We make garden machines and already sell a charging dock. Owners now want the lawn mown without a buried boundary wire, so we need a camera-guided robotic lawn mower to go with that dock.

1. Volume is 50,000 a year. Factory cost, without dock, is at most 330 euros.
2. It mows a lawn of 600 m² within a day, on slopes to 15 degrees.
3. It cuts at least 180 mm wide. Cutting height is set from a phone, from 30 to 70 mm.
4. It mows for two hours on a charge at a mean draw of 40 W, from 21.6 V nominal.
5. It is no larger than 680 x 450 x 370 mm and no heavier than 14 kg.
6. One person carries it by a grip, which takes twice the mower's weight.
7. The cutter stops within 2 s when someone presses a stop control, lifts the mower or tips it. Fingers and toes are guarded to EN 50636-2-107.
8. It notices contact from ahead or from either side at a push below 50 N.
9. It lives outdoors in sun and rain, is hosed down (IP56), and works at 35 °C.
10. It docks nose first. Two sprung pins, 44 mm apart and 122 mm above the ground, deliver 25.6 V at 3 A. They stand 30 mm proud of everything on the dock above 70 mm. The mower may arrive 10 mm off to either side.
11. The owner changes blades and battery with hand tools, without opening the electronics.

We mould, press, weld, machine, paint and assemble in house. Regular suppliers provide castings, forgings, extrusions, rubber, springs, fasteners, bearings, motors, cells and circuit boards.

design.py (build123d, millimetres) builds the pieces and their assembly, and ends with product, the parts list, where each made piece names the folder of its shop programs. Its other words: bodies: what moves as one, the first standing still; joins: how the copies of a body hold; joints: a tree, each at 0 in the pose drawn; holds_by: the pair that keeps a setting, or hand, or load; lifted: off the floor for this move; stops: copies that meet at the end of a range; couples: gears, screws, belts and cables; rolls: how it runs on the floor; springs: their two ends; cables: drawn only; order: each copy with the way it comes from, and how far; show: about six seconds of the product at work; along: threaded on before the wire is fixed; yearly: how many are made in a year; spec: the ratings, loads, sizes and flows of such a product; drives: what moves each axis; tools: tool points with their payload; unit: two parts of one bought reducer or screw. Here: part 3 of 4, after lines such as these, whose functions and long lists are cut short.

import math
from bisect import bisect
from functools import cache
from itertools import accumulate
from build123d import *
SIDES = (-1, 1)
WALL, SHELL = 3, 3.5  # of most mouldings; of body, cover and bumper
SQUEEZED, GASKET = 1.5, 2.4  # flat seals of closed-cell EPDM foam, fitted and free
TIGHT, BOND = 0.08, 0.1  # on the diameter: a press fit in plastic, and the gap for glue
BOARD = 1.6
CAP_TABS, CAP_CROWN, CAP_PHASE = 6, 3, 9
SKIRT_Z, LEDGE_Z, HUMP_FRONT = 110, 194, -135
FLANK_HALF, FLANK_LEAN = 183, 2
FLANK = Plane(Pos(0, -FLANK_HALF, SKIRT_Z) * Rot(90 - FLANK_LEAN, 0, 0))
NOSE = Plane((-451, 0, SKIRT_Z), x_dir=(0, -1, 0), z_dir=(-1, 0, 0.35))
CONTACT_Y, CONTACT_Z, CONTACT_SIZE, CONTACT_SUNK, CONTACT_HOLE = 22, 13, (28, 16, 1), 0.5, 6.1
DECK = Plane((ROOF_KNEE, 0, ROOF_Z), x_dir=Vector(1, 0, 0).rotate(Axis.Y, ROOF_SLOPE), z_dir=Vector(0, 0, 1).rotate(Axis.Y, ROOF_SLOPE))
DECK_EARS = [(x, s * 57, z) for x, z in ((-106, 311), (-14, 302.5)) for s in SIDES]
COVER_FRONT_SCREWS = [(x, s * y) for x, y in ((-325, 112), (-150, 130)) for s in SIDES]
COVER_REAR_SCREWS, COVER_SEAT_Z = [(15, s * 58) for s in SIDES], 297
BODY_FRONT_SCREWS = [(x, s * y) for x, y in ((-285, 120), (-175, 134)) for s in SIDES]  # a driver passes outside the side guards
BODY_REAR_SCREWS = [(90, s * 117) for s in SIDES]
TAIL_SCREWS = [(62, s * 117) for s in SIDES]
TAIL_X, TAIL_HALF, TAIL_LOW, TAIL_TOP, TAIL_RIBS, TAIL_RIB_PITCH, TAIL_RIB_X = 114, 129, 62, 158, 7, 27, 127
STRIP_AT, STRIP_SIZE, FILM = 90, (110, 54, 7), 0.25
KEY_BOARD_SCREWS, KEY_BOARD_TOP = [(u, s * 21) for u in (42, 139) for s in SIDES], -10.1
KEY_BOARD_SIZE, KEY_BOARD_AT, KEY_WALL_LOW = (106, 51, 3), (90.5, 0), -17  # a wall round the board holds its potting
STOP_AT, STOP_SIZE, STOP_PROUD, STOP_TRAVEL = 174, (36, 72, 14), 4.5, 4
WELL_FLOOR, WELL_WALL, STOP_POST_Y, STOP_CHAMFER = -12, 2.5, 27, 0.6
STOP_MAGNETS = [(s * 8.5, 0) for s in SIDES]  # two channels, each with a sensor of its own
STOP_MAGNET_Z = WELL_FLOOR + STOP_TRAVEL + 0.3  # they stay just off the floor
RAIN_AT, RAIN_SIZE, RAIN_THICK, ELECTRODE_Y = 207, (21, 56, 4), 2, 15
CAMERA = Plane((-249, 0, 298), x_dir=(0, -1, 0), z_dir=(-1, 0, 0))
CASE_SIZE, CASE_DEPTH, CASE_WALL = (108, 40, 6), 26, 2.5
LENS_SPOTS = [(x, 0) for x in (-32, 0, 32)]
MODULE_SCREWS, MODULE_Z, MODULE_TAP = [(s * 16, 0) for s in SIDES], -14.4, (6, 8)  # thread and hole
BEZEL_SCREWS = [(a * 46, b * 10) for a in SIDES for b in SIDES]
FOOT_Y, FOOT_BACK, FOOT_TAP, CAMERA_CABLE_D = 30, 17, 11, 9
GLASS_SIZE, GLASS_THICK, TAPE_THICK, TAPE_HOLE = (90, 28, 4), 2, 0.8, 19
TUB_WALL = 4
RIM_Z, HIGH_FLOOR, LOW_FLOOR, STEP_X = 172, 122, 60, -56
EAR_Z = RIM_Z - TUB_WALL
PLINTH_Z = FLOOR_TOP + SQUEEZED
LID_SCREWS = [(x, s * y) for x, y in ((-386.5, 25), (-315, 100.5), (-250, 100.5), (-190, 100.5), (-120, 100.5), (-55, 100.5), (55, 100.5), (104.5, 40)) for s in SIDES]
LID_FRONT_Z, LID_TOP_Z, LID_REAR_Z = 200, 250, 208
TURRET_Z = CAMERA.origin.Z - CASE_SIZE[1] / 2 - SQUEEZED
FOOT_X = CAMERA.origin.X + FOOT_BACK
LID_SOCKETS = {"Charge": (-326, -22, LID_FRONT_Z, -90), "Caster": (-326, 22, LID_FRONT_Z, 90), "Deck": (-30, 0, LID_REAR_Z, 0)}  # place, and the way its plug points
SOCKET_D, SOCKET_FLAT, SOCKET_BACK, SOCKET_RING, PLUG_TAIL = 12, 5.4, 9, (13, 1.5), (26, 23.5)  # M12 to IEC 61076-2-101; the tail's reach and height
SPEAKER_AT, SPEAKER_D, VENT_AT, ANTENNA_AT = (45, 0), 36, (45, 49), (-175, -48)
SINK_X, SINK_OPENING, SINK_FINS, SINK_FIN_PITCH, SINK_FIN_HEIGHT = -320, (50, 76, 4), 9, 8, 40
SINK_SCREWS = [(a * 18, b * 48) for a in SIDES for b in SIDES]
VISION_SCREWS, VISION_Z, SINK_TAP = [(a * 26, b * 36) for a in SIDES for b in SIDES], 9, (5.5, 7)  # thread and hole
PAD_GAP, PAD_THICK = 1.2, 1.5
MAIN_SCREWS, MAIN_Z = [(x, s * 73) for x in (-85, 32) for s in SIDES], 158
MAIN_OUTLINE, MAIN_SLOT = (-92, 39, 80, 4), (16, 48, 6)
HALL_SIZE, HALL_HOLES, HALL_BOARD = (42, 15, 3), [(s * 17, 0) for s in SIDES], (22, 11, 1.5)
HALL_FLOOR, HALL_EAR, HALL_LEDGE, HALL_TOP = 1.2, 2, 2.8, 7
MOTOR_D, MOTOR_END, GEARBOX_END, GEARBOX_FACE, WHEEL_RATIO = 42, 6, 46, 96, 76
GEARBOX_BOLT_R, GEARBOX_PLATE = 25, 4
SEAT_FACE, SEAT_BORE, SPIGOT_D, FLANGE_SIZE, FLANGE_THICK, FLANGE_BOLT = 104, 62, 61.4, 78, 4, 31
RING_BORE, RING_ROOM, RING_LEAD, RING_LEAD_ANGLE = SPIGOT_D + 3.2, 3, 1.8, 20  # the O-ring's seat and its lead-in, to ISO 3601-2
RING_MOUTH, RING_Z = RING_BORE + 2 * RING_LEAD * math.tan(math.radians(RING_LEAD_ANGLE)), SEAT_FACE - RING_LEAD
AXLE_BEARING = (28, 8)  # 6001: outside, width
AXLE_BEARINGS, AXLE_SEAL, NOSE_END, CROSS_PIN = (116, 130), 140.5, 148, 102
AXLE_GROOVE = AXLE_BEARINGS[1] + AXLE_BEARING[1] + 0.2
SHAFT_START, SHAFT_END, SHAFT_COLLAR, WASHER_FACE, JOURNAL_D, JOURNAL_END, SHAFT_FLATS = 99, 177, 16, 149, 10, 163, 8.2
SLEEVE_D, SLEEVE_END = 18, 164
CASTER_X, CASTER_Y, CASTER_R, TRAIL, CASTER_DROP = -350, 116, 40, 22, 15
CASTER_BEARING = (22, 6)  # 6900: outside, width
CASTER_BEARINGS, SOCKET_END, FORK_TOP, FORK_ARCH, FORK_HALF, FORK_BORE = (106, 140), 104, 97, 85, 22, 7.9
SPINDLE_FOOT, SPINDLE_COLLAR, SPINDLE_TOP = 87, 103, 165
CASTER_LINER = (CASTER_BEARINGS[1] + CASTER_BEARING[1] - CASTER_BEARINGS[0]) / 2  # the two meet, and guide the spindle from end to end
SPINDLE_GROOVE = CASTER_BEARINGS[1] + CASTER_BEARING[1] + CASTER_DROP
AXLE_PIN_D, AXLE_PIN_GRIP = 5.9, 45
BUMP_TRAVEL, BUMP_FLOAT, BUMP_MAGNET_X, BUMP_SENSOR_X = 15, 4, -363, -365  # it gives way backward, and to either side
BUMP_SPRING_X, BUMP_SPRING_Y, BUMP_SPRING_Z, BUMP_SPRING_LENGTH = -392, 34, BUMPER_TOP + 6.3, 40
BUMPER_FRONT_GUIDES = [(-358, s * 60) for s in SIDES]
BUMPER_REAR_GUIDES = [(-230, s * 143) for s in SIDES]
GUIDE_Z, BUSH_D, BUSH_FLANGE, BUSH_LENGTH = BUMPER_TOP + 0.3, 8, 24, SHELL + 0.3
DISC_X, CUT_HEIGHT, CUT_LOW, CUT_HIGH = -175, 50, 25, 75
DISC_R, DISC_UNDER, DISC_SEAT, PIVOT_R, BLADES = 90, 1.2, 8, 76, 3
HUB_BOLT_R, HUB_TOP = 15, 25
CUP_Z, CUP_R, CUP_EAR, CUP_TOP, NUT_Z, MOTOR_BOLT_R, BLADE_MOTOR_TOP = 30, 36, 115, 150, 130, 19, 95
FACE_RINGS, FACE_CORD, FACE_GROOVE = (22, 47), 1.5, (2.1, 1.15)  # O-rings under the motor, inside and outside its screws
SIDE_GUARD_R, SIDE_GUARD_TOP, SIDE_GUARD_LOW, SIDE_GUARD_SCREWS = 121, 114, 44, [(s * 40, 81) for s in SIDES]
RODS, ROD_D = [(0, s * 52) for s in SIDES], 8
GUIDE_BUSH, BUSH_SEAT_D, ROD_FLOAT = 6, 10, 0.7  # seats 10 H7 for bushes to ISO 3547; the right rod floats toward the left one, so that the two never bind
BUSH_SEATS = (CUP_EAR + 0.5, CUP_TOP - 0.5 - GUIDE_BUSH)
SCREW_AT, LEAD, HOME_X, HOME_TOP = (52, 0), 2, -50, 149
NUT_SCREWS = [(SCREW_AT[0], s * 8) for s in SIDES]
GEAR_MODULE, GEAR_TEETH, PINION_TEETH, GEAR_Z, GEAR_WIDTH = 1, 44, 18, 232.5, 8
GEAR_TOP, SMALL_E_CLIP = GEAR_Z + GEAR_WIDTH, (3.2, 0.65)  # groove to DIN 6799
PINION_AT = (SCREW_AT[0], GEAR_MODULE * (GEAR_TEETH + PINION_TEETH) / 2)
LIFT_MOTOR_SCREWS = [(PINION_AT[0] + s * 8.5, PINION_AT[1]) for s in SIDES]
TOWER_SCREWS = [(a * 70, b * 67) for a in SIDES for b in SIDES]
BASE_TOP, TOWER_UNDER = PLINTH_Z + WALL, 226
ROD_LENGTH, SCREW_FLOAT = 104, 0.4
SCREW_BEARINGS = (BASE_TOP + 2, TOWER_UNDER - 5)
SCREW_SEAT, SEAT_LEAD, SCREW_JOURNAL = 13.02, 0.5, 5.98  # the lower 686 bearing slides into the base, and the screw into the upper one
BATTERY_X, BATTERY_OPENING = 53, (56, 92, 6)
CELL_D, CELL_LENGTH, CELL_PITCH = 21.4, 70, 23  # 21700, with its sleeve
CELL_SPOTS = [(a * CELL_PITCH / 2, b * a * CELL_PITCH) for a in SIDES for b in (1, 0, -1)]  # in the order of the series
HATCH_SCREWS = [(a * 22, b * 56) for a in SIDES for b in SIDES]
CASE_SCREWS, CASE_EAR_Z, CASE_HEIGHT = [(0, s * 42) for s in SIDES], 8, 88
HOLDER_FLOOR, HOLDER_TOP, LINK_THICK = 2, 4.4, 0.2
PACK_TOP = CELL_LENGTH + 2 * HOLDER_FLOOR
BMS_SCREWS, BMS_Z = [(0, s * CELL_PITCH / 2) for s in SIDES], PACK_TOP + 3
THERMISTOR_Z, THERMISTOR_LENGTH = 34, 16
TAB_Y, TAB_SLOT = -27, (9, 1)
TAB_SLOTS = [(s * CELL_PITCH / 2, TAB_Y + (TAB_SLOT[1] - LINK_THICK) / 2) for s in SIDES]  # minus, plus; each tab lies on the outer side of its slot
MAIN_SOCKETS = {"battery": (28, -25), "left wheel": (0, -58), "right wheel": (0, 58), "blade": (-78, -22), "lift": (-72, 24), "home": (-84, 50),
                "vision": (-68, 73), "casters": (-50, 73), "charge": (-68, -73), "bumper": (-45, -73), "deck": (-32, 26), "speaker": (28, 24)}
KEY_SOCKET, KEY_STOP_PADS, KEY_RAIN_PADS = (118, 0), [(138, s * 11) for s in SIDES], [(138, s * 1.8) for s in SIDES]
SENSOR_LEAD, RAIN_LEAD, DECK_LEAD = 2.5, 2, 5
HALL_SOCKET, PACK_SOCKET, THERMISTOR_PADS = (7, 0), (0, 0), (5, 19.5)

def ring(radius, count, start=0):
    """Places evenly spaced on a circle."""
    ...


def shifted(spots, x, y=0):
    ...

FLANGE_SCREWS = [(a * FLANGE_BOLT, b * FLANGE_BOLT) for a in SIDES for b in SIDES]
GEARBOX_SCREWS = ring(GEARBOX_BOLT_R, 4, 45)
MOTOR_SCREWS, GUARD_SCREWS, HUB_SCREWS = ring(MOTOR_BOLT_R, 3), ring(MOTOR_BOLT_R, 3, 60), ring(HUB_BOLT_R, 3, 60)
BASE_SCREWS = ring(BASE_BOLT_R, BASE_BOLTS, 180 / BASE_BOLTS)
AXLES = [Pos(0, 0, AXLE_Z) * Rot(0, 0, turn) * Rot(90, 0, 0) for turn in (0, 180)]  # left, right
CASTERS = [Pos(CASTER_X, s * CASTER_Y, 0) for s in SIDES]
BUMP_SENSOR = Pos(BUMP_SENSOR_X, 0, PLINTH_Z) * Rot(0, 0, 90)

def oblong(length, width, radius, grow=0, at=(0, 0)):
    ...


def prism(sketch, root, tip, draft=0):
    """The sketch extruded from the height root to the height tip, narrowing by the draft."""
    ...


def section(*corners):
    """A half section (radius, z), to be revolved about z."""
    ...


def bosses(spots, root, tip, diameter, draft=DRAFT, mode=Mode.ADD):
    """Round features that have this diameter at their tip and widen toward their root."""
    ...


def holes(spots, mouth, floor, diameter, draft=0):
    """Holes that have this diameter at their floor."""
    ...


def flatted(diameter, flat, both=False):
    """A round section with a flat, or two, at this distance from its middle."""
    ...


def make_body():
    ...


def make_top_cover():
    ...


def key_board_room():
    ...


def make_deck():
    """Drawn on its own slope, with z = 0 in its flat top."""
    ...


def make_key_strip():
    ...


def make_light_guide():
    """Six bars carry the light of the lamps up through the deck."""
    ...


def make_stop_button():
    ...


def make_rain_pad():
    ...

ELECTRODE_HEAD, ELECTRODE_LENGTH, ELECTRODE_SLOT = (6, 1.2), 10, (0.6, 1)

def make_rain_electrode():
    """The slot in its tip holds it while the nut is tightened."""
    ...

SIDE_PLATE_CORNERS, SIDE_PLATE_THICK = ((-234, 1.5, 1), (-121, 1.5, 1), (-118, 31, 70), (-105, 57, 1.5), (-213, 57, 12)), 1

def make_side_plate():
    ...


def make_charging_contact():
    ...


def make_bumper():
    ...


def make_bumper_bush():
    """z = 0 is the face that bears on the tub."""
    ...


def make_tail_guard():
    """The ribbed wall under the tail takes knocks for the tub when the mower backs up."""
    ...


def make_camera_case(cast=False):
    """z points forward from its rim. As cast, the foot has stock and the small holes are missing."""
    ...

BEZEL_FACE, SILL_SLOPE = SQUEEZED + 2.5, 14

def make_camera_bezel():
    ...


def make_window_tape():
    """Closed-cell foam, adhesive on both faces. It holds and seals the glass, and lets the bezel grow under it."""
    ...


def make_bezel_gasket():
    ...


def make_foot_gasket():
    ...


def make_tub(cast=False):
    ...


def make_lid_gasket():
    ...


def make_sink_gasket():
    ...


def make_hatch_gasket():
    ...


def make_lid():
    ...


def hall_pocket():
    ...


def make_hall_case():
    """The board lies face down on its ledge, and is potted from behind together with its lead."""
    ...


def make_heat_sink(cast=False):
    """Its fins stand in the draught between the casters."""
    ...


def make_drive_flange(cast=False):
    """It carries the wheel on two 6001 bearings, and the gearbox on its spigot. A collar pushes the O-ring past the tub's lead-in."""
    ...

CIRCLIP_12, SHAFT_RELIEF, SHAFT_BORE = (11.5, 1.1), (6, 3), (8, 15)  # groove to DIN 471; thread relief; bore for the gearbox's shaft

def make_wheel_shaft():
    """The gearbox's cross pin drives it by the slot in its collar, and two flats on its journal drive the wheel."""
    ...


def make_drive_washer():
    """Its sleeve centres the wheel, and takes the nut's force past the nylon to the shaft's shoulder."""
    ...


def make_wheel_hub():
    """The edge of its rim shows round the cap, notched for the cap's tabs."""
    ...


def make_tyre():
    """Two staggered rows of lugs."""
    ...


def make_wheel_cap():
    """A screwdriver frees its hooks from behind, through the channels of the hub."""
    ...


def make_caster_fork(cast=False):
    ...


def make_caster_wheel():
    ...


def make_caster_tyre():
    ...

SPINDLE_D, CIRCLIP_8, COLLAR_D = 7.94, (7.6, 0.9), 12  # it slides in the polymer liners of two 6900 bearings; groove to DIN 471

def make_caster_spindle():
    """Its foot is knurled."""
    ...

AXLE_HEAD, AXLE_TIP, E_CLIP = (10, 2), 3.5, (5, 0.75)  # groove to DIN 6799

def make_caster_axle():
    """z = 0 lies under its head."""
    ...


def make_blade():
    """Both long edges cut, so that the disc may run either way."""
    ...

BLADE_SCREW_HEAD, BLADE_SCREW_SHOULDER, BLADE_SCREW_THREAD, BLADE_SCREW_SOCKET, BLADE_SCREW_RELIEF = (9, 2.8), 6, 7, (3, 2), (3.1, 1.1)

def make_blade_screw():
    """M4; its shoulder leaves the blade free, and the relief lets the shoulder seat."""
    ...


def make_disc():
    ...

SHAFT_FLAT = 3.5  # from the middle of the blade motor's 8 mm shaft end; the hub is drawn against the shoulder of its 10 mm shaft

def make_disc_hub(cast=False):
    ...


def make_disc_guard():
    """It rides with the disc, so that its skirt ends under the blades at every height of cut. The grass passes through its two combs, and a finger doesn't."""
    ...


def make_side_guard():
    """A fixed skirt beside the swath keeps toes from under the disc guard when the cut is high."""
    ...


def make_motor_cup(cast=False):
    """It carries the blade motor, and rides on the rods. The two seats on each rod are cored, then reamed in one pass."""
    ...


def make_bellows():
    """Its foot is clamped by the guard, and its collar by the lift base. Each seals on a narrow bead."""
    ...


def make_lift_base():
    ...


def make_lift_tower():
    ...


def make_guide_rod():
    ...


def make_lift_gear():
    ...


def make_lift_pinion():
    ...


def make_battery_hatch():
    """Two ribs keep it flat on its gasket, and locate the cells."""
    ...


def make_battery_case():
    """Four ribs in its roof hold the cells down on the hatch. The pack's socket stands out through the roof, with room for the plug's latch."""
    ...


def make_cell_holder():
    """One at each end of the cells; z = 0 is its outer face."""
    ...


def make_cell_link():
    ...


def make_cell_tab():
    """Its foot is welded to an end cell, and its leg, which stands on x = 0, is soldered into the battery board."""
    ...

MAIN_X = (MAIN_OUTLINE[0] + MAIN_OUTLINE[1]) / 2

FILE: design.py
BOARDS = {  # length, width, corner radius; middle; screw holes
    "main": ((MAIN_OUTLINE[1] - MAIN_OUTLINE[0], 2 * MAIN_OUTLINE[2], MAIN_OUTLINE[3]), (MAIN_X, 0), MAIN_SCREWS),
    "vision": ((86, 84, 3), (12, 0), VISION_SCREWS),
    "key": (KEY_BOARD_SIZE, KEY_BOARD_AT, KEY_BOARD_SCREWS),
    "hall": (HALL_BOARD, (0, 0), []),
    "battery": ((42, 52, 3), (0, -4), BMS_SCREWS),
}


def bare_board(name):
    size, middle, screws = BOARDS[name]
    with BuildPart() as board:
        with BuildSketch():
            with Locations(middle):
                RectangleRounded(*size)
            for screw in screws:
                with Locations(screw):
                    Circle(1.6, mode=Mode.SUBTRACT)
            if name == "battery":
                with Locations(*TAB_SLOTS):
                    SlotOverall(*TAB_SLOT, mode=Mode.SUBTRACT)
            if name == "main":
                RectangleRounded(*MAIN_SLOT, mode=Mode.SUBTRACT)  # the wheel motors' leads come up here
        extrude(amount=BOARD)
    return board.part


def make_main_board():
    return bare_board("main")


def make_vision_board():
    return bare_board("vision")


def make_key_board():
    return bare_board("key")


def make_hall_board():
    return bare_board("hall")


def make_battery_board():
    return bare_board("battery")


# ---------------------------------------------------------------- springs, standard parts and bought units

STOP_SPRING = dict(wire=0.7, outer=9, active_coils=6, free_length=19, fitted_length=STOP_PROUD - 2.2 - WELL_FLOOR)
# The two bumper springs push with 13 to 90 N and take 0.8 J; the braked wheels take the rest of a blow at full speed
BUMPER_SPRING = dict(wire=1.4, outer=12, active_coils=11, free_length=42.5, fitted_length=BUMP_SPRING_LENGTH)


def tube(bore, outside, length):
    """A washer, ring, sleeve or disc that stands on z = 0."""
    with BuildPart() as shape:
        with BuildSketch():
            Circle(outside / 2)
            if bore:
                Circle(bore / 2, mode=Mode.SUBTRACT)
        extrude(amount=length)
    return shape.part


def slab(length, width, height, radius=1):
    with BuildPart() as shape:
        extrude(oblong(length, width, radius), height)
    return shape.part


# Each coil spring is drawn as the tube that it fills
def make_stop_spring():
    return tube(STOP_SPRING["outer"] - 2 * STOP_SPRING["wire"], STOP_SPRING["outer"], STOP_SPRING["fitted_length"])


def make_bumper_spring():
    return tube(BUMPER_SPRING["outer"] - 2 * BUMPER_SPRING["wire"], BUMPER_SPRING["outer"], BUMPER_SPRING["fitted_length"])


def pan_screw(diameter, length, head, height, point=0):
    tip = [(diameter / 2, point - length), (0.1 * diameter, -length)] if point else [(diameter / 2, 0.4 - length), (diameter / 2 - 0.4, -length)]
    with BuildPart() as screw:
        revolve(section((0, height), (0.3 * head, height), (head / 2, height / 2), (head / 2, 0), (diameter / 2, 0), *tip, (0, -length)))
        with Locations((0, 0, height)):
            Box(0.5 * head, 0.13 * head, height, mode=Mode.SUBTRACT)
            Box(0.13 * head, 0.5 * head, height, mode=Mode.SUBTRACT)
    return screw.part


def nut(diameter, flats, height, collar=0):
    with BuildPart() as shape:
        with BuildSketch():
            RegularPolygon(flats / 2, 6, major_radius=False)
        extrude(amount=height)
        if collar:
            bosses([(0, 0)], height, height + collar, 0.8 * flats, 20)
        holes([(0, 0)], 0, height + collar, diameter)
    return shape.part


def open_ring(groove, outside, thick, gap):
    """A circlip or E-clip, open toward +x."""
    with BuildPart() as clip:
        add(tube(groove, outside, thick))
        with Locations((outside / 2, 0)):
            Box(outside, gap, 3 * thick, mode=Mode.SUBTRACT)
    return clip.part


TERMINAL_THICK, TERMINAL_REACH, TERMINAL_HEIGHT = 0.8, 8.5, 8


def ring_terminal(bore, outside):
    """Its barrel stands up beside the nut, on +x."""
    with BuildPart() as terminal:
        add(tube(0, outside, TERMINAL_THICK))
        add(prism(oblong(TERMINAL_REACH, 3.6, 0.3, at=(TERMINAL_REACH / 2, 0)), 0, TERMINAL_THICK))
        bosses([(TERMINAL_REACH, 0)], 0, TERMINAL_HEIGHT, 4.4, 0)
        holes([(TERMINAL_REACH, 0)], TERMINAL_HEIGHT, TERMINAL_THICK, 3.1)
        holes([(0, 0)], TERMINAL_THICK, 0, bore)
    return terminal.part


def make_blade_insert():
    with BuildPart() as insert:
        revolve(section((2, 0), (2.5, 0), (2.5, -6), (2, -6)))
    return insert.part


def make_speaker():
    """Its rim is glued to the lid, round the grille."""
    with BuildPart() as speaker:
        revolve(section((0, 0), (SPEAKER_D / 2, 0), (SPEAKER_D / 2, 7), (15.5, 7), (15.5, 6), (6, 4), (0, 5)))
    return speaker.part


def make_lid_socket():
    """It is fitted from inside, and a flat keeps it from turning; z = 0 is the lid's outer face."""
    flange, middle, half = -TUB_WALL, sum(SOCKET_RING) / 2, FACE_GROOVE[0] / 2
    with BuildPart() as socket:
        revolve(section((0, flange - SOCKET_BACK), (6.5, flange - SOCKET_BACK), (6.5, flange - 3), (9.5, flange - 3), (9.5, flange), (middle + half, flange),
                        (middle + half, flange - FACE_GROOVE[1]), (middle - half, flange - FACE_GROOVE[1]), (middle - half, flange), (0, flange)))
        add(prism(flatted(SOCKET_D, SOCKET_FLAT), flange, 12))
    return socket.part


def make_lid_plug():
    """An angled plug that is moulded onto its lead, which leaves toward +x. Its coupling nut is drawn in one with it"""
    reach, height = PLUG_TAIL
    with BuildPart() as plug:
        revolve(section((SOCKET_D / 2, 4), (7.3, 4), (7.3, 15), (6.5, 15), (6.5, height + 6.5, 4), (0, height + 6.5), (0, 12), (SOCKET_D / 2, 12)))
        add(Solid.make_cone(5.8, 4.5, reach, Plane((0, 0, height), z_dir=(1, 0, 0))))
    return plug.part


def make_caster_cap():
    """It shuts the top of the caster's socket; z = 0 is flush with the tub."""
    with BuildPart() as cap:
        revolve(section((0, 0), (11.8, 0), (11.8, -3), (11.2, -4), (9.5, -4), (9.5, -1.5), (0, -1.5)))
    return cap.part


def make_hall_potting():
    """It is poured round the lead."""
    with BuildPart() as potting:
        add(hall_pocket())
        split(bisect_by=Plane.XY.offset(HALL_LEDGE + BOARD))
        holes([HALL_SOCKET], HALL_TOP, HALL_LEDGE, SENSOR_LEAD)
    return potting.part


def make_key_potting():
    """It is poured over the back of the board, round its screws and leads."""
    under = KEY_BOARD_TOP - BOARD
    with BuildPart() as potting:
        add(key_board_room())
        split(bisect_by=Plane.XY.offset(under), keep=Keep.BOTTOM)
        holes(KEY_BOARD_SCREWS, under, under - 2.4, 5.5)
        for spots, lead_d in (([KEY_SOCKET], DECK_LEAD), (KEY_STOP_PADS, SENSOR_LEAD), (KEY_RAIN_PADS, RAIN_LEAD)):
            holes(spots, under, KEY_WALL_LOW, lead_d)
    return potting.part


def make_thermistor():
    """A film that lies round a cell."""
    with BuildPart() as film:
        revolve(section((CELL_D / 2, 0), (CELL_D / 2 + 0.5, 0), (CELL_D / 2 + 0.5, THERMISTOR_LENGTH), (CELL_D / 2, THERMISTOR_LENGTH)), revolution_arc=24)
    return film.part


def make_camera_grommet():
    neck = CAMERA_CABLE_D / 2 + 0.2
    with BuildPart() as grommet:
        revolve(section((3, 0), (neck, 0), (neck, 2.4), (neck + 0.4, 2.6), (neck - 0.8, 3.7), (3, 3.7)))
    return grommet.part


def o_ring(bore, cord):
    with BuildPart() as shape:
        Torus((bore + cord) / 2, cord / 2)
    return shape.part


def lip_seal(shaft, outside, width):
    bore, rim = shaft / 2, outside / 2
    with BuildPart() as seal:
        revolve(section((bore, 0.3 * width), (bore + 1.2, 0.3 * width), (bore + 1.6, width - 1.2), (rim - 1.2, width - 1.2), (rim - 1.2, 0), (rim, 0), (rim, width), (bore, width)))
    return seal.part


def make_wheel_motor():
    with BuildPart() as motor:
        revolve(section((0, MOTOR_END), (MOTOR_D / 2, MOTOR_END, 1.5), (MOTOR_D / 2, GEARBOX_END), (2.5, GEARBOX_END), (2.5, GEARBOX_END - 4), (10.5, GEARBOX_END - 4),
                        (10.5, MOTOR_END + 7), (2.5, MOTOR_END + 7), (2.5, MOTOR_END + 2), (0, MOTOR_END + 2)))
        with Locations((0, MOTOR_D / 2, MOTOR_END + 9)):
            Box(14, 6, 8)  # keyed socket for phases and Hall sensors
    return motor.part


def make_wheel_motor_rotor():
    with BuildPart() as rotor:
        revolve(section((0, MOTOR_END + 2.2), (2.48, MOTOR_END + 2.2), (2.48, MOTOR_END + 7.1), (10, MOTOR_END + 7.1), (10, GEARBOX_END - 4.1), (2.48, GEARBOX_END - 4.1),
                        (2.48, GEARBOX_END + 7), (0, GEARBOX_END + 7)))
    return rotor.part


def make_gearbox():
    plate = GEARBOX_FACE - GEARBOX_PLATE
    with BuildPart() as box:
        revolve(section((4, GEARBOX_END), (MOTOR_D / 2, GEARBOX_END), (MOTOR_D / 2, plate), (29, plate), (29, GEARBOX_FACE), (14.3, GEARBOX_FACE), (14.3, GEARBOX_FACE + 2),
                        (4, GEARBOX_FACE + 2), (4, plate - 8), (16, plate - 8), (16, GEARBOX_END + 7.4), (4, GEARBOX_END + 7.4)))
        holes(GEARBOX_SCREWS, plate, GEARBOX_FACE, 3.2)
    return box.part


def make_gearbox_output():
    carrier, end = GEARBOX_FACE - GEARBOX_PLATE - 8.05, SHAFT_START + SHAFT_BORE[1] - 1
    with BuildPart() as output:
        revolve(section((0, GEARBOX_END + 7.5), (15, GEARBOX_END + 7.5), (15, carrier), (3.98, carrier), (3.98, end - 0.5), (3.5, end), (0, end)))
        with Locations((0, 0, CROSS_PIN)):
            Cylinder(1.5, 10, rotation=(0, 90, 0), mode=Mode.SUBTRACT)
    return output.part


def make_blade_motor():
    face = CUP_Z + WALL
    with BuildPart() as motor:
        revolve(section((5.02, face), (28.5, face), (28.5, BLADE_MOTOR_TOP, 2), (0, BLADE_MOTOR_TOP), (0, BLADE_MOTOR_TOP - 3), (4.02, BLADE_MOTOR_TOP - 3),
                        (4.02, BLADE_MOTOR_TOP - 12), (14, BLADE_MOTOR_TOP - 12), (14, face + 10), (5.02, face + 10)))
        holes(MOTOR_SCREWS + GUARD_SCREWS, face, face + 8, 4)
        with Locations((0, -16, BLADE_MOTOR_TOP)):
            Box(16, 8, 8)  # keyed socket for phases and Hall sensors
    return motor.part


def make_blade_motor_rotor():
    face, end = CUP_Z + WALL, DISC_SEAT + 1
    with BuildPart() as rotor:
        revolve(section((0, end), (3.5, end), (3.98, end + 0.5), (3.98, HUB_TOP), (4.98, HUB_TOP), (4.98, face + 10.05), (13.5, face + 10.05),
                        (13.5, BLADE_MOTOR_TOP - 12.05), (3.98, BLADE_MOTOR_TOP - 12.05), (3.98, BLADE_MOTOR_TOP - 4), (0, BLADE_MOTOR_TOP - 4)))
        add(prism(Pos(SHAFT_FLAT - 0.02 + 2, 0) * Face.make_rect(4, 10), end, HUB_TOP), mode=Mode.SUBTRACT)
        holes([(0, 0)], end, end + 11, 4)
    return rotor.part


def make_lift_motor():
    """z = 0 is its face."""
    with BuildPart() as motor:
        revolve(section((0, -56), (12.2, -56, 1), (12.2, -22), (12.5, -22), (12.5, 0), (3.5, 0), (3.5, 2.5), (2.02, 2.5), (2.02, -3), (5.2, -3), (5.2, -9), (0, -9)))
        holes(shifted(LIFT_MOTOR_SCREWS, -PINION_AT[0], -PINION_AT[1]), 0, -5, 3)
        with Locations((0, 0, -56)):
            Box(14, 6, 8)  # keyed socket for power and encoder
    return motor.part


def make_lift_motor_shaft():
    seat, clip, (groove, width) = GEAR_Z - TOWER_UNDER, GEAR_TOP - TOWER_UNDER, SMALL_E_CLIP
    with BuildPart() as shaft:
        revolve(section((0, -8.95), (5, -8.95), (5, -3.05), (2, -3.05), (2, clip), (groove / 2, clip), (groove / 2, clip + width), (2, clip + width), (2, clip + 1.9),
                        (1.6, clip + 2.3), (0, clip + 2.3)))
        add(prism(Pos(1.5 + 1, 0) * Face.make_rect(2, 6), seat, clip + 3), mode=Mode.SUBTRACT)
    return shaft.part


def make_lead_screw():
    """Tr8 x 2, with ends for two 686 bearings, and a flat and a groove for the gear."""
    low, high, top, (groove, width) = SCREW_BEARINGS[0] + 5, SCREW_BEARINGS[1] - SCREW_FLOAT, GEAR_TOP + 2.5, E_CLIP
    journal = SCREW_JOURNAL / 2
    with BuildPart() as screw:
        revolve(section((0, low - 6), (2.6, low - 6), (3, low - 5.5), (3, low), (3.98, low), (3.98, high), (journal, high), (journal, GEAR_TOP), (groove / 2, GEAR_TOP),
                        (groove / 2, GEAR_TOP + width), (journal, GEAR_TOP + width), (journal, top - 0.5), (2.6, top), (0, top)))
        add(prism(Pos(2.45 + 1, 0) * Face.make_rect(2, 8), GEAR_Z, top), mode=Mode.SUBTRACT)
    return screw.part


def make_lead_nut():
    with BuildPart() as shape:
        revolve(section((4.02, -10), (5.1, -10), (5.1, 0), (11, 0), (11, 3.5), (5.1, 3.5), (5.1, 5), (4.02, 5)))
        holes(ring(8, 4), 0, 3.5, 3.5)
    return shape.part


def make_camera_module():
    """A board with three image sensors in M12 lens holders."""
    with BuildPart() as module:
        add(slab(80, 18, BOARD))
        add([prism(oblong(15, 15, 1, at=spot), BOARD, 9) for spot in LENS_SPOTS])
        holes(LENS_SPOTS, 9, 3, 12)
        holes(MODULE_SCREWS, 0, BOARD, 3.2)
    return module.part


def make_lens():
    with BuildPart() as lens:
        revolve(section((0, 4), (6, 4), (6, 11), (7, 11), (7, 16), (5, 16), (0, 16.6)))
    return lens.part


# ---------------------------------------------------------------- assembly

DOWN = Rot(180, 0, 0)  # a screw that is driven upward
SEATED = Pos(0, 0, (SQUEEZED - GASKET) / 2)  # a flat seal is drawn at its free thickness, and reaches equally into both its faces
LIFT = Pos(DISC_X, 0, 0)
CUTTER = Pos(DISC_X, 0, CUT_HEIGHT)
SIDE_GUARDS = [LIFT * Rot(0, 0, turn) for turn in (180, 0)]
BATTERY = Pos(BATTERY_X, 0, LOW_FLOOR - SQUEEZED)

SINK = Pos(SINK_X, 0, PLINTH_Z)
ON_DECK, ON_CAMERA, ON_NOSE = DECK.location, CAMERA.location, NOSE.location
WHEELS = [axle * Rot(0, 0, CAP_PHASE) for axle in AXLES]
CASTER_AXLES = [caster * Pos(TRAIL, 0, CASTER_R) * Rot(90, 0, 0) for caster in CASTERS]
PIVOTS = [CUTTER * Rot(0, 0, 360 * k / BLADES) * Pos(PIVOT_R, 0, 0) for k in range(BLADES)]
HALL_PLACES = [  # bumper, left and right caster, lift home, the stop button's two channels
    BUMP_SENSOR, *[caster * Pos(0, 0, RIM_Z) for caster in CASTERS], LIFT * Pos(HOME_X, 0, TOWER_UNDER + WALL) * Rot(0, 0, 90),
    *[ON_DECK * Pos(STOP_AT + u, 0, WELL_FLOOR - WELL_WALL) * Rot(0, 0, math.copysign(90, u)) * DOWN for u, _ in STOP_MAGNETS]]
SOCKET_PLACES = {name: Pos(x, y, z) * Rot(0, 0, turn) for name, (x, y, z, turn) in LID_SOCKETS.items()}
KEY_BOARD = ON_DECK * Pos(0, 0, KEY_BOARD_TOP - BOARD)
ELECTRODE_TERMINALS = [ON_DECK * Pos(RAIN_AT, s * ELECTRODE_Y, -WALL) * Rot(0, 0, -90 * s) * DOWN for s in SIDES]  # left, right
CONTACT_TERMINALS = [ON_NOSE * Pos(-s * CONTACT_Y, CONTACT_Z, -SHELL) * Rot(0, 0, 90 + 90 * s) * DOWN for s in SIDES]


def at(spots, z, frame=Location(), turn=Location()):
    """The places of copies at these spots and this height."""
    return [frame * Pos(spot[0], spot[1], z) * turn for spot in spots]


def link_place(k):
    """The strip from cell k to the next lies under them, or on top, by turns."""
    (x0, y0), (x1, y1) = CELL_SPOTS[k:k + 2]
    return BATTERY * Pos((x0 + x1) / 2, (y0 + y1) / 2, HOLDER_FLOOR + (CELL_LENGTH if k % 2 else -LINK_THICK)) * Rot(0, 0, 90 * (x0 == x1))


if __name__ == "__main__":
    screw_2_9x9, screw_2_9x13 = (pan_screw(2.9, length, 5.5, 2.4, 2.3) for length in (9.5, 13))
    screw_4_2x13, screw_4_2x16 = (pan_screw(4.2, length, 8, 3.5, 3.4) for length in (13, 16))
    screw_m3x6, screw_m3x10 = (pan_screw(3, length, 5.6, 2.4) for length in (6, 10))
    screw_m4x8, screw_m4x12 = (pan_screw(4, length, 8, 3.1) for length in (8, 12))
    e_clip_5 = open_ring(E_CLIP[0], 11, 0.7, 4.1)
    lid_socket, lid_plug, (charge_place, caster_place, deck_place) = make_lid_socket(), make_lid_plug(), SOCKET_PLACES.values()
    side_plate, cell_holder, small_magnet, large_magnet = make_side_plate(), make_cell_holder(), tube(0, 6, 3), tube(0, 10, 5)

    def copies(piece, places):
        return [place * piece for place in places]

    def on_axles(z, turn=Location()):
        return [wheel * Pos(0, 0, z) * turn for wheel in WHEELS]

    axle_bearings = [axle * Pos(0, 0, z) for axle in AXLES for z in AXLE_BEARINGS]
    caster_bearings = [caster * Pos(0, 0, z) for caster in CASTERS for z in CASTER_BEARINGS]
    screw_bearings = [LIFT * Pos(*SCREW_AT, z) for z in SCREW_BEARINGS]
    stop_posts = [(STOP_AT, s * STOP_POST_Y) for s in SIDES]
    electrodes = [(RAIN_AT, s * ELECTRODE_Y) for s in SIDES]
    contacts = [(s * CONTACT_Y, CONTACT_Z) for s in SIDES]
    guides = BUMPER_FRONT_GUIDES + BUMPER_REAR_GUIDES
    well_under = WELL_FLOOR - WELL_WALL
    motor_face = CUTTER * Pos(0, 0, CUP_Z + WALL - FACE_GROOVE[1] / 2)

    assembly = Compound(children=[
        Location() * make_tub(),  # Tub-1
        Pos(0, 0, RIM_Z - SQUEEZED) * SEATED * make_lid_gasket(),  # Lid gasket-1
        Location() * make_lid(),  # Lid-1
        *copies(screw_4_2x16, at(LID_SCREWS, RIM_Z + TUB_WALL)),  # Lid screw
        charge_place * lid_socket,  # Charge socket-1
        caster_place * lid_socket,  # Caster socket-1
        deck_place * lid_socket,  # Deck socket-1
        *copies(o_ring(*SOCKET_RING), [place * Pos(0, 0, -TUB_WALL - FACE_GROOVE[1] / 2) for place in SOCKET_PLACES.values()]),  # Socket O-ring
        *copies(nut(SOCKET_D, 16, 3), SOCKET_PLACES.values()),  # Socket nut
        charge_place * lid_plug,  # Charge plug-1
        caster_place * lid_plug,  # Caster plug-1
        deck_place * lid_plug,  # Deck plug-1
        Pos(*SPEAKER_AT, LID_REAR_Z - TUB_WALL - 7) * make_speaker(),  # Speaker-1
        Pos(*VENT_AT, LID_REAR_Z) * tube(0, 14, 0.4),  # Vent membrane-1
        Pos(*ANTENNA_AT, LID_TOP_Z - TUB_WALL - 0.6) * slab(60, 18, 0.6),  # Antenna-1

        Location() * make_body(),  # Body-1
        Location() * make_top_cover(),  # Top cover-1
        ON_DECK * make_deck(),  # Deck-1
        ON_DECK * Pos(STRIP_AT, 0, -FILM) * make_key_strip(),  # Key strip-1
        ON_DECK * Pos(STRIP_AT, 0, -WALL) * make_light_guide(),  # Light guide-1
        KEY_BOARD * make_key_board(),  # Key board-1
        *copies(screw_2_9x9, at(KEY_BOARD_SCREWS, 0, KEY_BOARD, DOWN)),  # Key board screw
        ON_DECK * make_key_potting(),  # Key potting-1
        ON_DECK * Pos(STOP_AT, 0, 0) * make_stop_button(),  # Stop button-1
        *copies(make_stop_spring(), at(stop_posts, WELL_FLOOR, ON_DECK)),  # Stop spring
        *copies(tube(3.2, 9, 0.8), at(stop_posts, well_under, ON_DECK, DOWN)),  # Stop washer
        *copies(screw_2_9x9, at(stop_posts, well_under - 0.8, ON_DECK, DOWN)),  # Stop screw
        *copies(small_magnet, at(shifted(STOP_MAGNETS, STOP_AT), STOP_MAGNET_Z, ON_DECK)),  # Stop magnet
        ON_DECK * Pos(RAIN_AT, 0, -FILM) * make_rain_pad(),  # Rain pad-1
        *copies(make_rain_electrode(), at(electrodes, RAIN_THICK - FILM - 0.8, ON_DECK)),  # Rain electrode
        *copies(ring_terminal(3.2, 6.5), ELECTRODE_TERMINALS),  # Electrode terminal
        *copies(nut(3, 5.5, 2.4, 1.6), at(electrodes, -WALL - TERMINAL_THICK, ON_DECK, DOWN)),  # Electrode nut
        *copies(screw_2_9x9, [Pos(x, y, z - WALL) * DOWN for x, y, z in DECK_EARS]),  # Deck screw
        *copies(screw_4_2x13, at(COVER_FRONT_SCREWS, LEDGE_Z - SHELL, turn=DOWN) + at(COVER_REAR_SCREWS, COVER_SEAT_Z - SHELL, turn=DOWN)),  # Cover screw
        *copies(screw_4_2x16, at(BODY_FRONT_SCREWS, EAR_Z, turn=DOWN) + at(BODY_REAR_SCREWS, EAR_Z - WALL, turn=DOWN)),  # Body screw
        FLANK.location * side_plate,  # Side plate-1
        Pos(0, FLANK_HALF, SKIRT_Z) * Rot(90 + FLANK_LEAN, 0, 0) * Pos(0, 0, -SIDE_PLATE_THICK) * side_plate,  # Side plate-2
        *copies(make_charging_contact(), at(contacts, -CONTACT_SUNK, ON_NOSE)),  # Charging contact
        *copies(tube(4.2, 6, SHELL - CONTACT_SUNK), at(contacts, -SHELL, ON_NOSE)),  # Contact sleeve
        *copies(screw_m4x12, at(contacts, CONTACT_SIZE[2] - CONTACT_SUNK, ON_NOSE)),  # Contact screw
        *copies(ring_terminal(4.3, 9.5), CONTACT_TERMINALS),  # Contact terminal
        *copies(nut(4, 7, 3.2, 1.8), at(contacts, -SHELL - TERMINAL_THICK, ON_NOSE, DOWN)),  # Contact nut
        Location() * make_tail_guard(),  # Tail guard-1
        *copies(screw_4_2x13, at(TAIL_SCREWS, TAIL_TOP - WALL, turn=DOWN)),  # Tail screw
        *copies(make_side_guard(), SIDE_GUARDS),  # Side guard
        *copies(screw_4_2x13, [place for guard in SIDE_GUARDS for place in at(SIDE_GUARD_SCREWS, SIDE_GUARD_TOP - WALL, guard, DOWN)]),  # Side guard screw

        Location() * make_bumper(),  # Bumper-1
        *copies(make_bumper_bush(), at(guides, GUIDE_Z)),  # Bumper bush
        *copies(screw_4_2x16, at(guides, GUIDE_Z - BUSH_LENGTH - 2, turn=DOWN)),  # Bumper screw
        *copies(make_bumper_spring(), at([(BUMP_SPRING_X, s * BUMP_SPRING_Y) for s in SIDES], BUMP_SPRING_Z, turn=Rot(0, 90, 0))),  # Bumper spring
        Pos(BUMP_MAGNET_X, 0, HIGH_FLOOR - 6.5) * large_magnet,  # Bumper magnet-1

        ON_CAMERA * make_camera_case(),  # Camera case-1
        ON_CAMERA * Pos(0, 0, MODULE_Z) * make_camera_module(),  # Camera module-1
        *copies(make_lens(), at(LENS_SPOTS, MODULE_Z, ON_CAMERA)),  # Lens
        *copies(screw_m3x6, at(MODULE_SCREWS, MODULE_Z + BOARD, ON_CAMERA)),  # Module screw
        ON_CAMERA * SEATED * make_bezel_gasket(),  # Bezel gasket-1
        ON_CAMERA * make_camera_bezel(),  # Camera bezel-1
        ON_CAMERA * Pos(0, 0, BEZEL_FACE) * make_window_tape(),  # Window tape-1
        ON_CAMERA * Pos(0, 0, BEZEL_FACE + TAPE_THICK) * slab(*GLASS_SIZE[:2], GLASS_THICK, GLASS_SIZE[2]),  # Camera window-1
        *copies(tube(2.9, 7, 0.6), at(BEZEL_SCREWS, -CASE_DEPTH, ON_CAMERA, DOWN)),  # Bezel screw seal
        *copies(screw_2_9x9, at(BEZEL_SCREWS, -CASE_DEPTH - 0.5, ON_CAMERA, DOWN)),  # Bezel screw
        Pos(FOOT_X, 0, TURRET_Z + GASKET) * make_camera_grommet(),  # Camera grommet-1
        Pos(FOOT_X, 0, TURRET_Z) * Rot(0, 0, 90) * SEATED * make_foot_gasket(),  # Foot gasket-1
        *copies(screw_m3x10, at([(FOOT_X, s * FOOT_Y) for s in SIDES], TURRET_Z - TUB_WALL, turn=DOWN)),  # Camera screw

        SINK * Pos(0, 0, -SQUEEZED) * SEATED * make_sink_gasket(),  # Sink gasket-1
        SINK * make_heat_sink(),  # Heat sink-1
        *copies(screw_4_2x13, at(SINK_SCREWS, WALL, SINK)),  # Sink screw
        SINK * Pos(0, 0, VISION_Z - 3 - PAD_GAP) * slab(34, 34, PAD_THICK),  # Thermal pad-1
        SINK * Pos(0, 0, VISION_Z - 3) * slab(38, 38, 3),  # Vision computer-1
        SINK * Pos(0, 0, VISION_Z) * make_vision_board(),  # Vision board-1
        *copies(screw_m3x6, at(VISION_SCREWS, VISION_Z + BOARD, SINK)),  # Vision screw
        Pos(0, 0, MAIN_Z) * make_main_board(),  # Main board-1
        *copies(screw_2_9x9, at(MAIN_SCREWS, MAIN_Z + BOARD)),  # Main board screw
        *copies(make_hall_case(), HALL_PLACES),  # Hall case
        *copies(make_hall_board(), [case * Pos(0, 0, HALL_LEDGE + BOARD) * DOWN for case in HALL_PLACES]),  # Hall board
        *copies(make_hall_potting(), HALL_PLACES),  # Hall potting
        *copies(screw_2_9x9, [place for case in HALL_PLACES for place in at(HALL_HOLES, HALL_EAR, case)]),  # Hall screw

        BATTERY * make_battery_hatch(),  # Battery hatch-1
        BATTERY * SEATED * make_hatch_gasket(),  # Hatch gasket-1
        *copies(screw_4_2x16, at(HATCH_SCREWS, -TUB_WALL, BATTERY, DOWN)),  # Hatch screw
        *copies(cell_holder, [BATTERY, BATTERY * Pos(0, 0, PACK_TOP) * Rot(0, 180, 0)]),  # Cell holder
        *copies(tube(0, CELL_D, CELL_LENGTH), at(CELL_SPOTS, HOLDER_FLOOR, BATTERY)),  # Cell
        *copies(make_cell_link(), [link_place(k) for k in range(len(CELL_SPOTS) - 1)]),  # Cell link
        *copies(make_cell_tab(), at([(x, TAB_Y) for x, _ in TAB_SLOTS], HOLDER_FLOOR + CELL_LENGTH, BATTERY, Rot(0, 0, 90))),  # Cell tab
        BATTERY * Pos(*CELL_SPOTS[3], THERMISTOR_Z) * Rot(0, 0, 123) * make_thermistor(),  # Thermistor-1
        *copies(tube(3.2, 6, BMS_Z - PACK_TOP), at(BMS_SCREWS, PACK_TOP, BATTERY)),  # Battery board spacer
        BATTERY * Pos(0, 0, BMS_Z) * make_battery_board(),  # Battery board-1
        *copies(screw_2_9x13, at(BMS_SCREWS, BMS_Z + BOARD, BATTERY)),  # Battery board screw
        BATTERY * make_battery_case(),  # Battery case-1
        *copies(screw_2_9x9, at(CASE_SCREWS, CASE_EAR_Z + 2, BATTERY)),  # Case screw

        *copies(make_wheel_motor(), AXLES),  # Wheel motor
        *copies(make_wheel_motor_rotor(), AXLES),  # Wheel motor rotor
        *copies(make_gearbox(), AXLES),  # Gearbox
        *copies(make_gearbox_output(), WHEELS),  # Gearbox output
        *copies(make_drive_flange(), AXLES),  # Drive flange
        *copies(screw_2_9x13, [place for axle in AXLES for place in at(GEARBOX_SCREWS, GEARBOX_FACE - GEARBOX_PLATE, axle, DOWN)]),  # Gearbox screw
        *copies(screw_4_2x16, [place for axle in AXLES for place in at(FLANGE_SCREWS, SEAT_FACE + FLANGE_THICK, axle)]),  # Flange screw
        *copies(o_ring(61, 2), on_axles(RING_Z - RING_ROOM / 2)),  # Flange O-ring
        *copies(tube(17.3, *AXLE_BEARING), axle_bearings),  # Axle bearing outer
        *copies(tube(12, 17.1, AXLE_BEARING[1]), axle_bearings),  # Axle bearing inner
        *copies(tube(12.1, 16, AXLE_BEARINGS[1] - AXLE_BEARINGS[0] - AXLE_BEARING[1]), on_axles(AXLE_BEARINGS[0] + AXLE_BEARING[1])),  # Axle spacer
        *copies(lip_seal(12, 30, 7), on_axles(AXLE_SEAL)),  # Axle seal
        *copies(make_wheel_shaft(), WHEELS),  # Wheel shaft
        *copies(tube(0, 3 + TIGHT / 2, 16), on_axles(CROSS_PIN, Rot(0, 90, 0) * Pos(0, 0, -8))),  # Cross pin
        *copies(open_ring(CIRCLIP_12[0], 15.5, 1, 2), on_axles(AXLE_GROOVE)),  # Axle circlip
        *copies(make_drive_washer(), on_axles(WASHER_FACE)),  # Drive washer
        *copies(make_wheel_hub(), WHEELS),  # Wheel hub
        *copies(make_tyre(), WHEELS),  # Tyre
        *copies(tube(8.4, 24, 2), on_axles(SLEEVE_END)),  # Wheel washer
        *copies(nut(8, 13, 6.8, 2.4), on_axles(SLEEVE_END + 2)),  # Wheel nut
        *copies(make_wheel_cap(), WHEELS),  # Wheel cap

        *copies(tube(14, *CASTER_BEARING), caster_bearings),  # Caster bearing outer
        *copies(tube(10, 13.8, CASTER_BEARING[1]), caster_bearings),  # Caster bearing inner
        *copies(tube(8.06, 10.04, CASTER_LINER), [caster * Pos(0, 0, CASTER_BEARINGS[0] + k * CASTER_LINER) for caster in CASTERS for k in (0, 1)]),  # Caster liner
        *copies(make_caster_cap(), [caster * Pos(0, 0, RIM_Z) for caster in CASTERS]),  # Caster cap
        *copies(make_caster_fork(), CASTERS),  # Caster fork
        *copies(make_caster_spindle(), CASTERS),  # Caster spindle
        *copies(open_ring(CIRCLIP_8[0], 11, 0.8, 1.5), [caster * Pos(0, 0, SPINDLE_GROOVE) for caster in CASTERS]),  # Caster circlip
        *copies(small_magnet, [caster * Pos(0, 0, SPINDLE_TOP) for caster in CASTERS]),  # Caster magnet
        *copies(make_caster_wheel(), CASTER_AXLES),  # Caster wheel
        *copies(make_caster_tyre(), CASTER_AXLES),  # Caster tyre
        *copies(make_caster_axle(), [axle * Pos(0, 0, FORK_HALF + 0.1) for axle in CASTER_AXLES]),  # Caster axle
        *copies(e_clip_5, [axle * Pos(0, 0, FORK_HALF + 0.1 - AXLE_PIN_GRIP - 0.72) for axle in CASTER_AXLES]),  # Caster clip

        LIFT * make_bellows(),  # Bellows-1
        LIFT * make_lift_base(),  # Lift base-1
        *copies(screw_4_2x13, at(BASE_SCREWS, BASE_TOP, LIFT)),  # Base screw
        *copies(make_guide_rod(), at(RODS, BASE_TOP, LIFT)),  # Guide rod
        LIFT * make_lift_tower(),  # Lift tower-1
        *copies(screw_4_2x16, at(TOWER_SCREWS, BASE_TOP + WALL, LIFT)),  # Tower screw
        *copies(tube(8.4, 13, 5), screw_bearings),  # Lift bearing outer
        *copies(tube(6, 8.2, 5), screw_bearings),  # Lift bearing inner
        LIFT * Pos(*SCREW_AT, 0) * Rot(0, 0, 90) * make_lead_screw(),  # Lead screw-1
        LIFT * Pos(*SCREW_AT, GEAR_Z) * Rot(0, 0, 90) * make_lift_gear(),  # Lift gear-1
        LIFT * Pos(*SCREW_AT, GEAR_TOP) * Rot(0, 0, 90) * e_clip_5,  # Gear clip-1
        LIFT * Pos(*PINION_AT, TOWER_UNDER) * make_lift_motor(),  # Lift motor-1
        LIFT * Pos(*PINION_AT, TOWER_UNDER) * make_lift_motor_shaft(),  # Lift motor shaft-1
        LIFT * Pos(*PINION_AT, GEAR_Z) * make_lift_pinion(),  # Lift pinion-1
        LIFT * Pos(*PINION_AT, GEAR_TOP) * open_ring(SMALL_E_CLIP[0], 7, 0.6, 2.7),  # Pinion clip-1
        *copies(screw_m3x6, at(LIFT_MOTOR_SCREWS, TOWER_UNDER + WALL, LIFT)),  # Lift motor screw

        CUTTER * make_motor_cup(),  # Motor cup-1
        *copies(tube(ROD_D + 0.04, BUSH_SEAT_D + 0.04, GUIDE_BUSH), [place for z in BUSH_SEATS for place in at(RODS, z, CUTTER)]),  # Guide bush
        CUTTER * Pos(*SCREW_AT, NUT_Z) * make_lead_nut(),  # Lead nut-1
        *copies(screw_2_9x13, at(NUT_SCREWS, NUT_Z + 3.5, CUTTER)),  # Lead nut screw
        CUTTER * Pos(HOME_X, 0, HOME_TOP - 5) * large_magnet,  # Home magnet-1
        CUTTER * Pos(0, 0, CUP_Z + WALL) * DOWN * lip_seal(9.96, 16, 5),  # Spindle seal-1
        motor_face * o_ring(FACE_RINGS[0], FACE_CORD),  # Inner motor O-ring-1
        motor_face * o_ring(FACE_RINGS[1], FACE_CORD),  # Outer motor O-ring-1
        CUTTER * make_blade_motor(),  # Blade motor-1
        CUTTER * make_blade_motor_rotor(),  # Blade motor rotor-1
        *copies(screw_m4x8, at(MOTOR_SCREWS, CUP_Z, CUTTER, DOWN)),  # Blade motor screw
        CUTTER * make_disc_guard(),  # Disc guard-1
        *copies(screw_m4x12, at(GUARD_SCREWS, CUP_Z - SQUEEZED - WALL, CUTTER, DOWN)),  # Guard screw
        CUTTER * make_disc_hub(),  # Disc hub-1
        CUTTER * Pos(0, 0, DISC_SEAT) * DOWN * tube(4.3, 12, 1.6),  # Hub washer-1
        CUTTER * Pos(0, 0, DISC_SEAT - 1.6) * DOWN * screw_m4x12,  # Hub screw-1
        CUTTER * make_disc(),  # Disc-1
        *copies(screw_m4x8, at(HUB_SCREWS, DISC_SEAT, CUTTER, DOWN)),  # Disc screw
        *copies(make_blade_insert(), [pivot * Pos(0, 0, DISC_UNDER) * DOWN for pivot in PIVOTS]),  # Blade insert
        *copies(make_blade(), PIVOTS),  # Blade
        *copies(make_blade_screw(), PIVOTS),  # Blade screw
    ])


def made(name, material, finish, **more):
    return {name: {"folder": name.lower().replace(" ", "_"), "material": material, "finish": finish, **more}}


def bought(what, *names, **more):
    return {name: {"bought": what, **more} for name in names}


def every(name, *numbers):
    """The names of copies: all up to one number, or those from the first number to the second."""
    return [f"{name}-{k}" for k in range(numbers[0] if len(numbers) > 1 else 1, numbers[-1] + 1)]


def thread(male, diameter, pitch, spots, start, end):
    return [{"male": male, "d": diameter, "pitch": pitch, "from": [x, y, start], "to": [x, y, end]} for x, y in spots]


def place(frame, x=0, y=0, z=0):
    return [round(v, 2) for v in (frame * Pos(x, y, z)).position]


def way(frame, x=0, y=0, z=1):
    return [round(v, 4) for v in (frame * Pos(x, y, z)).position - frame.position]


def put(copies, source=(0, 0, 1), travel=40):
    return {"put": [copies] if isinstance(copies, str) else copies, "from": list(source), "travel": travel}


def group(name, *steps):
    return {"group": name, "steps": list(steps)}


def first(*copies):
    return {"put": list(copies)}


def poured(copy):
    return {"put": [copy], "in_place": "poured"}


UP, BELOW, AHEAD, BEHIND = (0, 0, 1), (0, 0, -1), (-1, 0, 0), (1, 0, 0)
OVER_DECK, UNDER_DECK = way(ON_DECK), way(ON_DECK, z=-1)
WHITE, GREY, BLACK, RUBBER = "#e6e8ec plastic", "#7c8088 plastic", "#1b1c1e plastic", "black rubber"
HANDS = ((1, "left", -1), (2, "right", 1))  # copy, name, side
WHEEL_DRIVE = "brushless motor 42 mm, 21.6 V 25 W, with Hall sensors and planetary gearbox 76:1"
BLADE_DRIVE = "brushless motor 57 mm, 21.6 V 60 W, 2800 rpm, Hall sensors"
LIFT_DRIVE = "geared motor 25 mm, 21.6 V 3 W, 290 rpm, with encoder"
CABLE_BEND, LANE_Y = 3.5, 73  # radius in diameters; the leads from the nose pass the lift on both sides
RED, YELLOW = "red plastic", "yellow plastic"
LIFT_SCREW = "lead screw Tr8x2 with brass flange nut"


def drive_steps(n, hand, side):
    """A drive cartridge is built aside, and slides into its tube."""
    out, inward = (0, side, 0), (0, -side, 0)
    # Each bearing is pressed by the rings that are being fitted, and the gearbox only slides on afterwards
    return [group(f"{hand} shaft", first(f"Wheel shaft-{n}"), put([f"Axle bearing outer-{2 * n - 1}", f"Axle bearing inner-{2 * n - 1}"], out, 70), put(f"Axle spacer-{n}", out, 60)),
            group(f"{hand} motor", first(f"Wheel motor-{n}", f"Wheel motor rotor-{n}", f"Gearbox-{n}", f"Gearbox output-{n}"), put(f"Cross pin-{n}", way(WHEELS[n - 1], 1, 0, 0), 25)),
            group(f"{hand} drive", first(f"Drive flange-{n}"), put(f"@{hand} shaft", inward, 90), put([f"Axle bearing outer-{2 * n}", f"Axle bearing inner-{2 * n}"], out, 55),
                  put(f"Axle circlip-{n}", out, 45), put(f"Axle seal-{n}", out, 45), put(f"Flange O-ring-{n}", inward, 15),
                  put(f"@{hand} motor", inward, 25), put(every("Gearbox screw", 4 * n - 3, 4 * n), inward, 110)),
            put(f"@{hand} drive", out, 140), put(every("Flange screw", 4 * n - 3, 4 * n), out, 25)]


def sensor_steps(n, source, travel=15):
    """A Hall sensor is potted aside, and screwed to its place."""
    return [group(f"sensor {n}", first(f"Hall case-{n}"), put(f"Hall board-{n}", source, 10), poured(f"Hall potting-{n}")),
            put(f"@sensor {n}", source, travel), put(every("Hall screw", 2 * n - 1, 2 * n), source, travel)]


def caster_steps(n, hand, side):
    # The tyre is moulded onto its wheel, and never pushed over it
    return [group(f"{hand} caster wheel", first(f"Caster wheel-{n}"), put(f"Caster tyre-{n}", (0, side, 0))),
            group(f"{hand} caster", first(f"Caster fork-{n}"), put(f"Caster spindle-{n}", UP, 25), put(f"@{hand} caster wheel", BELOW, 70),
                  put(f"Caster axle-{n}", (0, -1, 0), 60), put(f"Caster clip-{n}", AHEAD, 15)),
            put(f"@{hand} caster", BELOW, 80), put(f"Caster circlip-{n}", UP, 20), put(f"Caster magnet-{n}", UP, 15), put(f"Caster cap-{n}", UP, 10), *sensor_steps(n + 1, UP)]


def wheel_steps(n, hand, side):
    # The tyre is cured onto its hub, and never pushed over it
    out = (0, side, 0)
    return [put(f"Drive washer-{n}", out), group(f"{hand} wheel", first(f"Wheel hub-{n}"), put(f"Tyre-{n}", out, 70)), put(f"@{hand} wheel", out, 70),
            put(f"Wheel washer-{n}", out), put(f"Wheel nut-{n}", out), put(f"Wheel cap-{n}", out, 25)]


def lead(diameter, finish, *corners, riding=0):
    """A cable along straight runs with round bends. So many of its first points ride on the carriage."""
    spots = [Vector(*corner) for corner in corners]
    runs = [(b - a).normalized() for a, b in zip(spots, spots[1:])]
    through = [(spots[0], runs[0])]
    for corner, before, after in zip(spots[1:], runs, runs[1:]):
        reach = CABLE_BEND * diameter * math.tan(math.radians(before.get_angle(after)) / 2)
        through += [(corner - before * reach, before), (corner + after * reach, after)]
    through.append((spots[-1], runs[-1]))
    return {"d": diameter, "finish": finish,
            "through": [["carriage" if k < riding else "frame", [round(v, 2) for v in spot], [round(v, 4) for v in run]] for k, (spot, run) in enumerate(through)]}


def rise(frame, spot, z, length):
    """A lead's end on a piece, and its first corner straight above or below."""
    return [place(frame, *spot, z), place(frame, *spot, z + length)]


def to_main(socket, z, x=0, y=0):
    """A lead's last corner, at this height over its socket on the main board, and its end."""
    u, v = MAIN_SOCKETS[socket]
    return [(u + x, v + y, z), (u + x, v + y, MAIN_Z + BOARD)]


def from_sensor(n, length):
    """The end of a Hall sensor's lead, and its first corner."""
    return rise(HALL_PLACES[n - 1], HALL_SOCKET, HALL_LEDGE + BOARD, length)


def from_socket(name, z):
    """The end of a lead under a socket of the lid, and its first corner, at this height."""
    x, y, roof, _ = LID_SOCKETS[name]
    return [(x, y, roof - TUB_WALL - SOCKET_BACK), (x, y, z)]


def to_plug(name, length, aside=0):
    """A lead's last corner, this far before the tail of its plug, and its end."""
    return [place(SOCKET_PLACES[name], PLUG_TAIL[0] + reach, aside, PLUG_TAIL[1]) for reach in (length, 0)]


def cell_lead(pad, diameter, *corners):
    """From a link or the thermistor, over the edge of the battery board, to its pad."""
    top = corners[-1][2]
    return lead(diameter, YELLOW, *[place(BATTERY, *corner) for corner in (*corners, (*pad, top), (*pad, BMS_Z + BOARD))])


product = {
    "name": "Camera-guided robotic lawn mower",
    "yearly": 50000,
    "pieces": {
        **made("Body", "ASA", GREY), **made("Top cover", "ASA", WHITE), **made("Deck", "ASA", WHITE),
        **made("Key strip", "PC", "#8b9695 plastic", flexible=True), **made("Light guide", "PC", "white plastic"),
        **made("Stop button", "ASA", "#f0283c plastic"), **made("Rain pad", "ASA", "#a3a8a8 plastic"),
        **made("Rain electrode", "stainless steel 304", "stainless steel", threads=thread(True, 3, 0.5, [(0, 0)], -ELECTRODE_LENGTH, -1)),
        **made("Side plate", "PC", "#45464e plastic"), **made("Charging contact", "phosphor bronze", "nickel"),
        **made("Bumper", "ASA", "#55565a plastic"), **made("Bumper bush", "acetal (POM)", BLACK), **made("Tail guard", "PP-GF30", BLACK),
        **made("Camera case", "aluminium A380", "aluminium"), **made("Camera bezel", "ASA", BLACK), **made("Window tape", "foam", RUBBER),
        **made("Tub", "PA6-GF30", "#26282b plastic"), **made("Lid", "PA6-GF30", "#34373b plastic"),
        **made("Hall case", "ASA", BLACK), **made("Bellows", "rubber EPDM", RUBBER),
        **{k: v for seal in ("Lid", "Sink", "Hatch", "Bezel", "Foot") for k, v in made(f"{seal} gasket", "foam", RUBBER).items()},
        **made("Heat sink", "aluminium A380", "aluminium"),

        # The boards are lacquered against damp after soldering
        **{k: v for board in BOARDS for k, v in made(f"{board.capitalize()} board", "FR4", "green").items()},
        **made("Battery hatch", "PP-GF30", BLACK), **made("Battery case", "PC-ABS V0", "#2c4f86 plastic"),
        **made("Cell holder", "PC-ABS V0", BLACK), **made("Cell link", "copper", "copper"), **made("Cell tab", "copper", "copper"),
        **made("Drive flange", "PA6-GF30", BLACK), **made("Drive washer", "sintered stainless steel", "stainless steel"),
        **made("Wheel shaft", "stainless steel 303", "stainless steel", threads=thread(True, 8, 1.25, [(0, 0)], SHAFT_END, JOURNAL_END + SHAFT_RELIEF[1])),
        **made("Wheel hub", "PA6-GF30", "#d2d4d2 plastic"), **made("Tyre", "rubber EPDM", "#2b2a2a rubber"), **made("Wheel cap", "ASA", "#101210 plastic"),
        **made("Caster fork", "PA6-GF30", BLACK), **made("Caster wheel", "PP-GF30", "#55565a plastic"), **made("Caster tyre", "TPE", RUBBER),
        **made("Caster spindle", "stainless steel 304", "stainless steel"), **made("Caster axle", "stainless steel 304", "stainless steel"),
        **made("Lift base", "PA6-GF30", BLACK), **made("Lift tower", "PA6-GF30", "#d8d6cc plastic"), **made("Motor cup", "PA6-GF30", BLACK),
        **made("Lift gear", "acetal (POM)", BLACK), **made("Lift pinion", "PA6", "white plastic"),
        **made("Disc guard", "PP-GF30", BLACK), **made("Side guard", "PP-GF30", BLACK), **made("Disc", "PA6-GF30", "#4b535e plastic"), **made("Disc hub", "aluminium A380", "aluminium"),
        **made("Blade", "stainless steel 420", "stainless steel"),
        **made("Blade screw", "stainless steel 304", "stainless steel", threads=thread(True, 4, 0.7, [(0, 0)], DISC_UNDER + BLADE_SCREW_THREAD, DISC_UNDER + BLADE_SCREW_RELIEF[1])),
        **made("Stop spring", "stainless steel 304", "stainless steel"), **made("Bumper spring", "stainless steel 304", "stainless steel"),
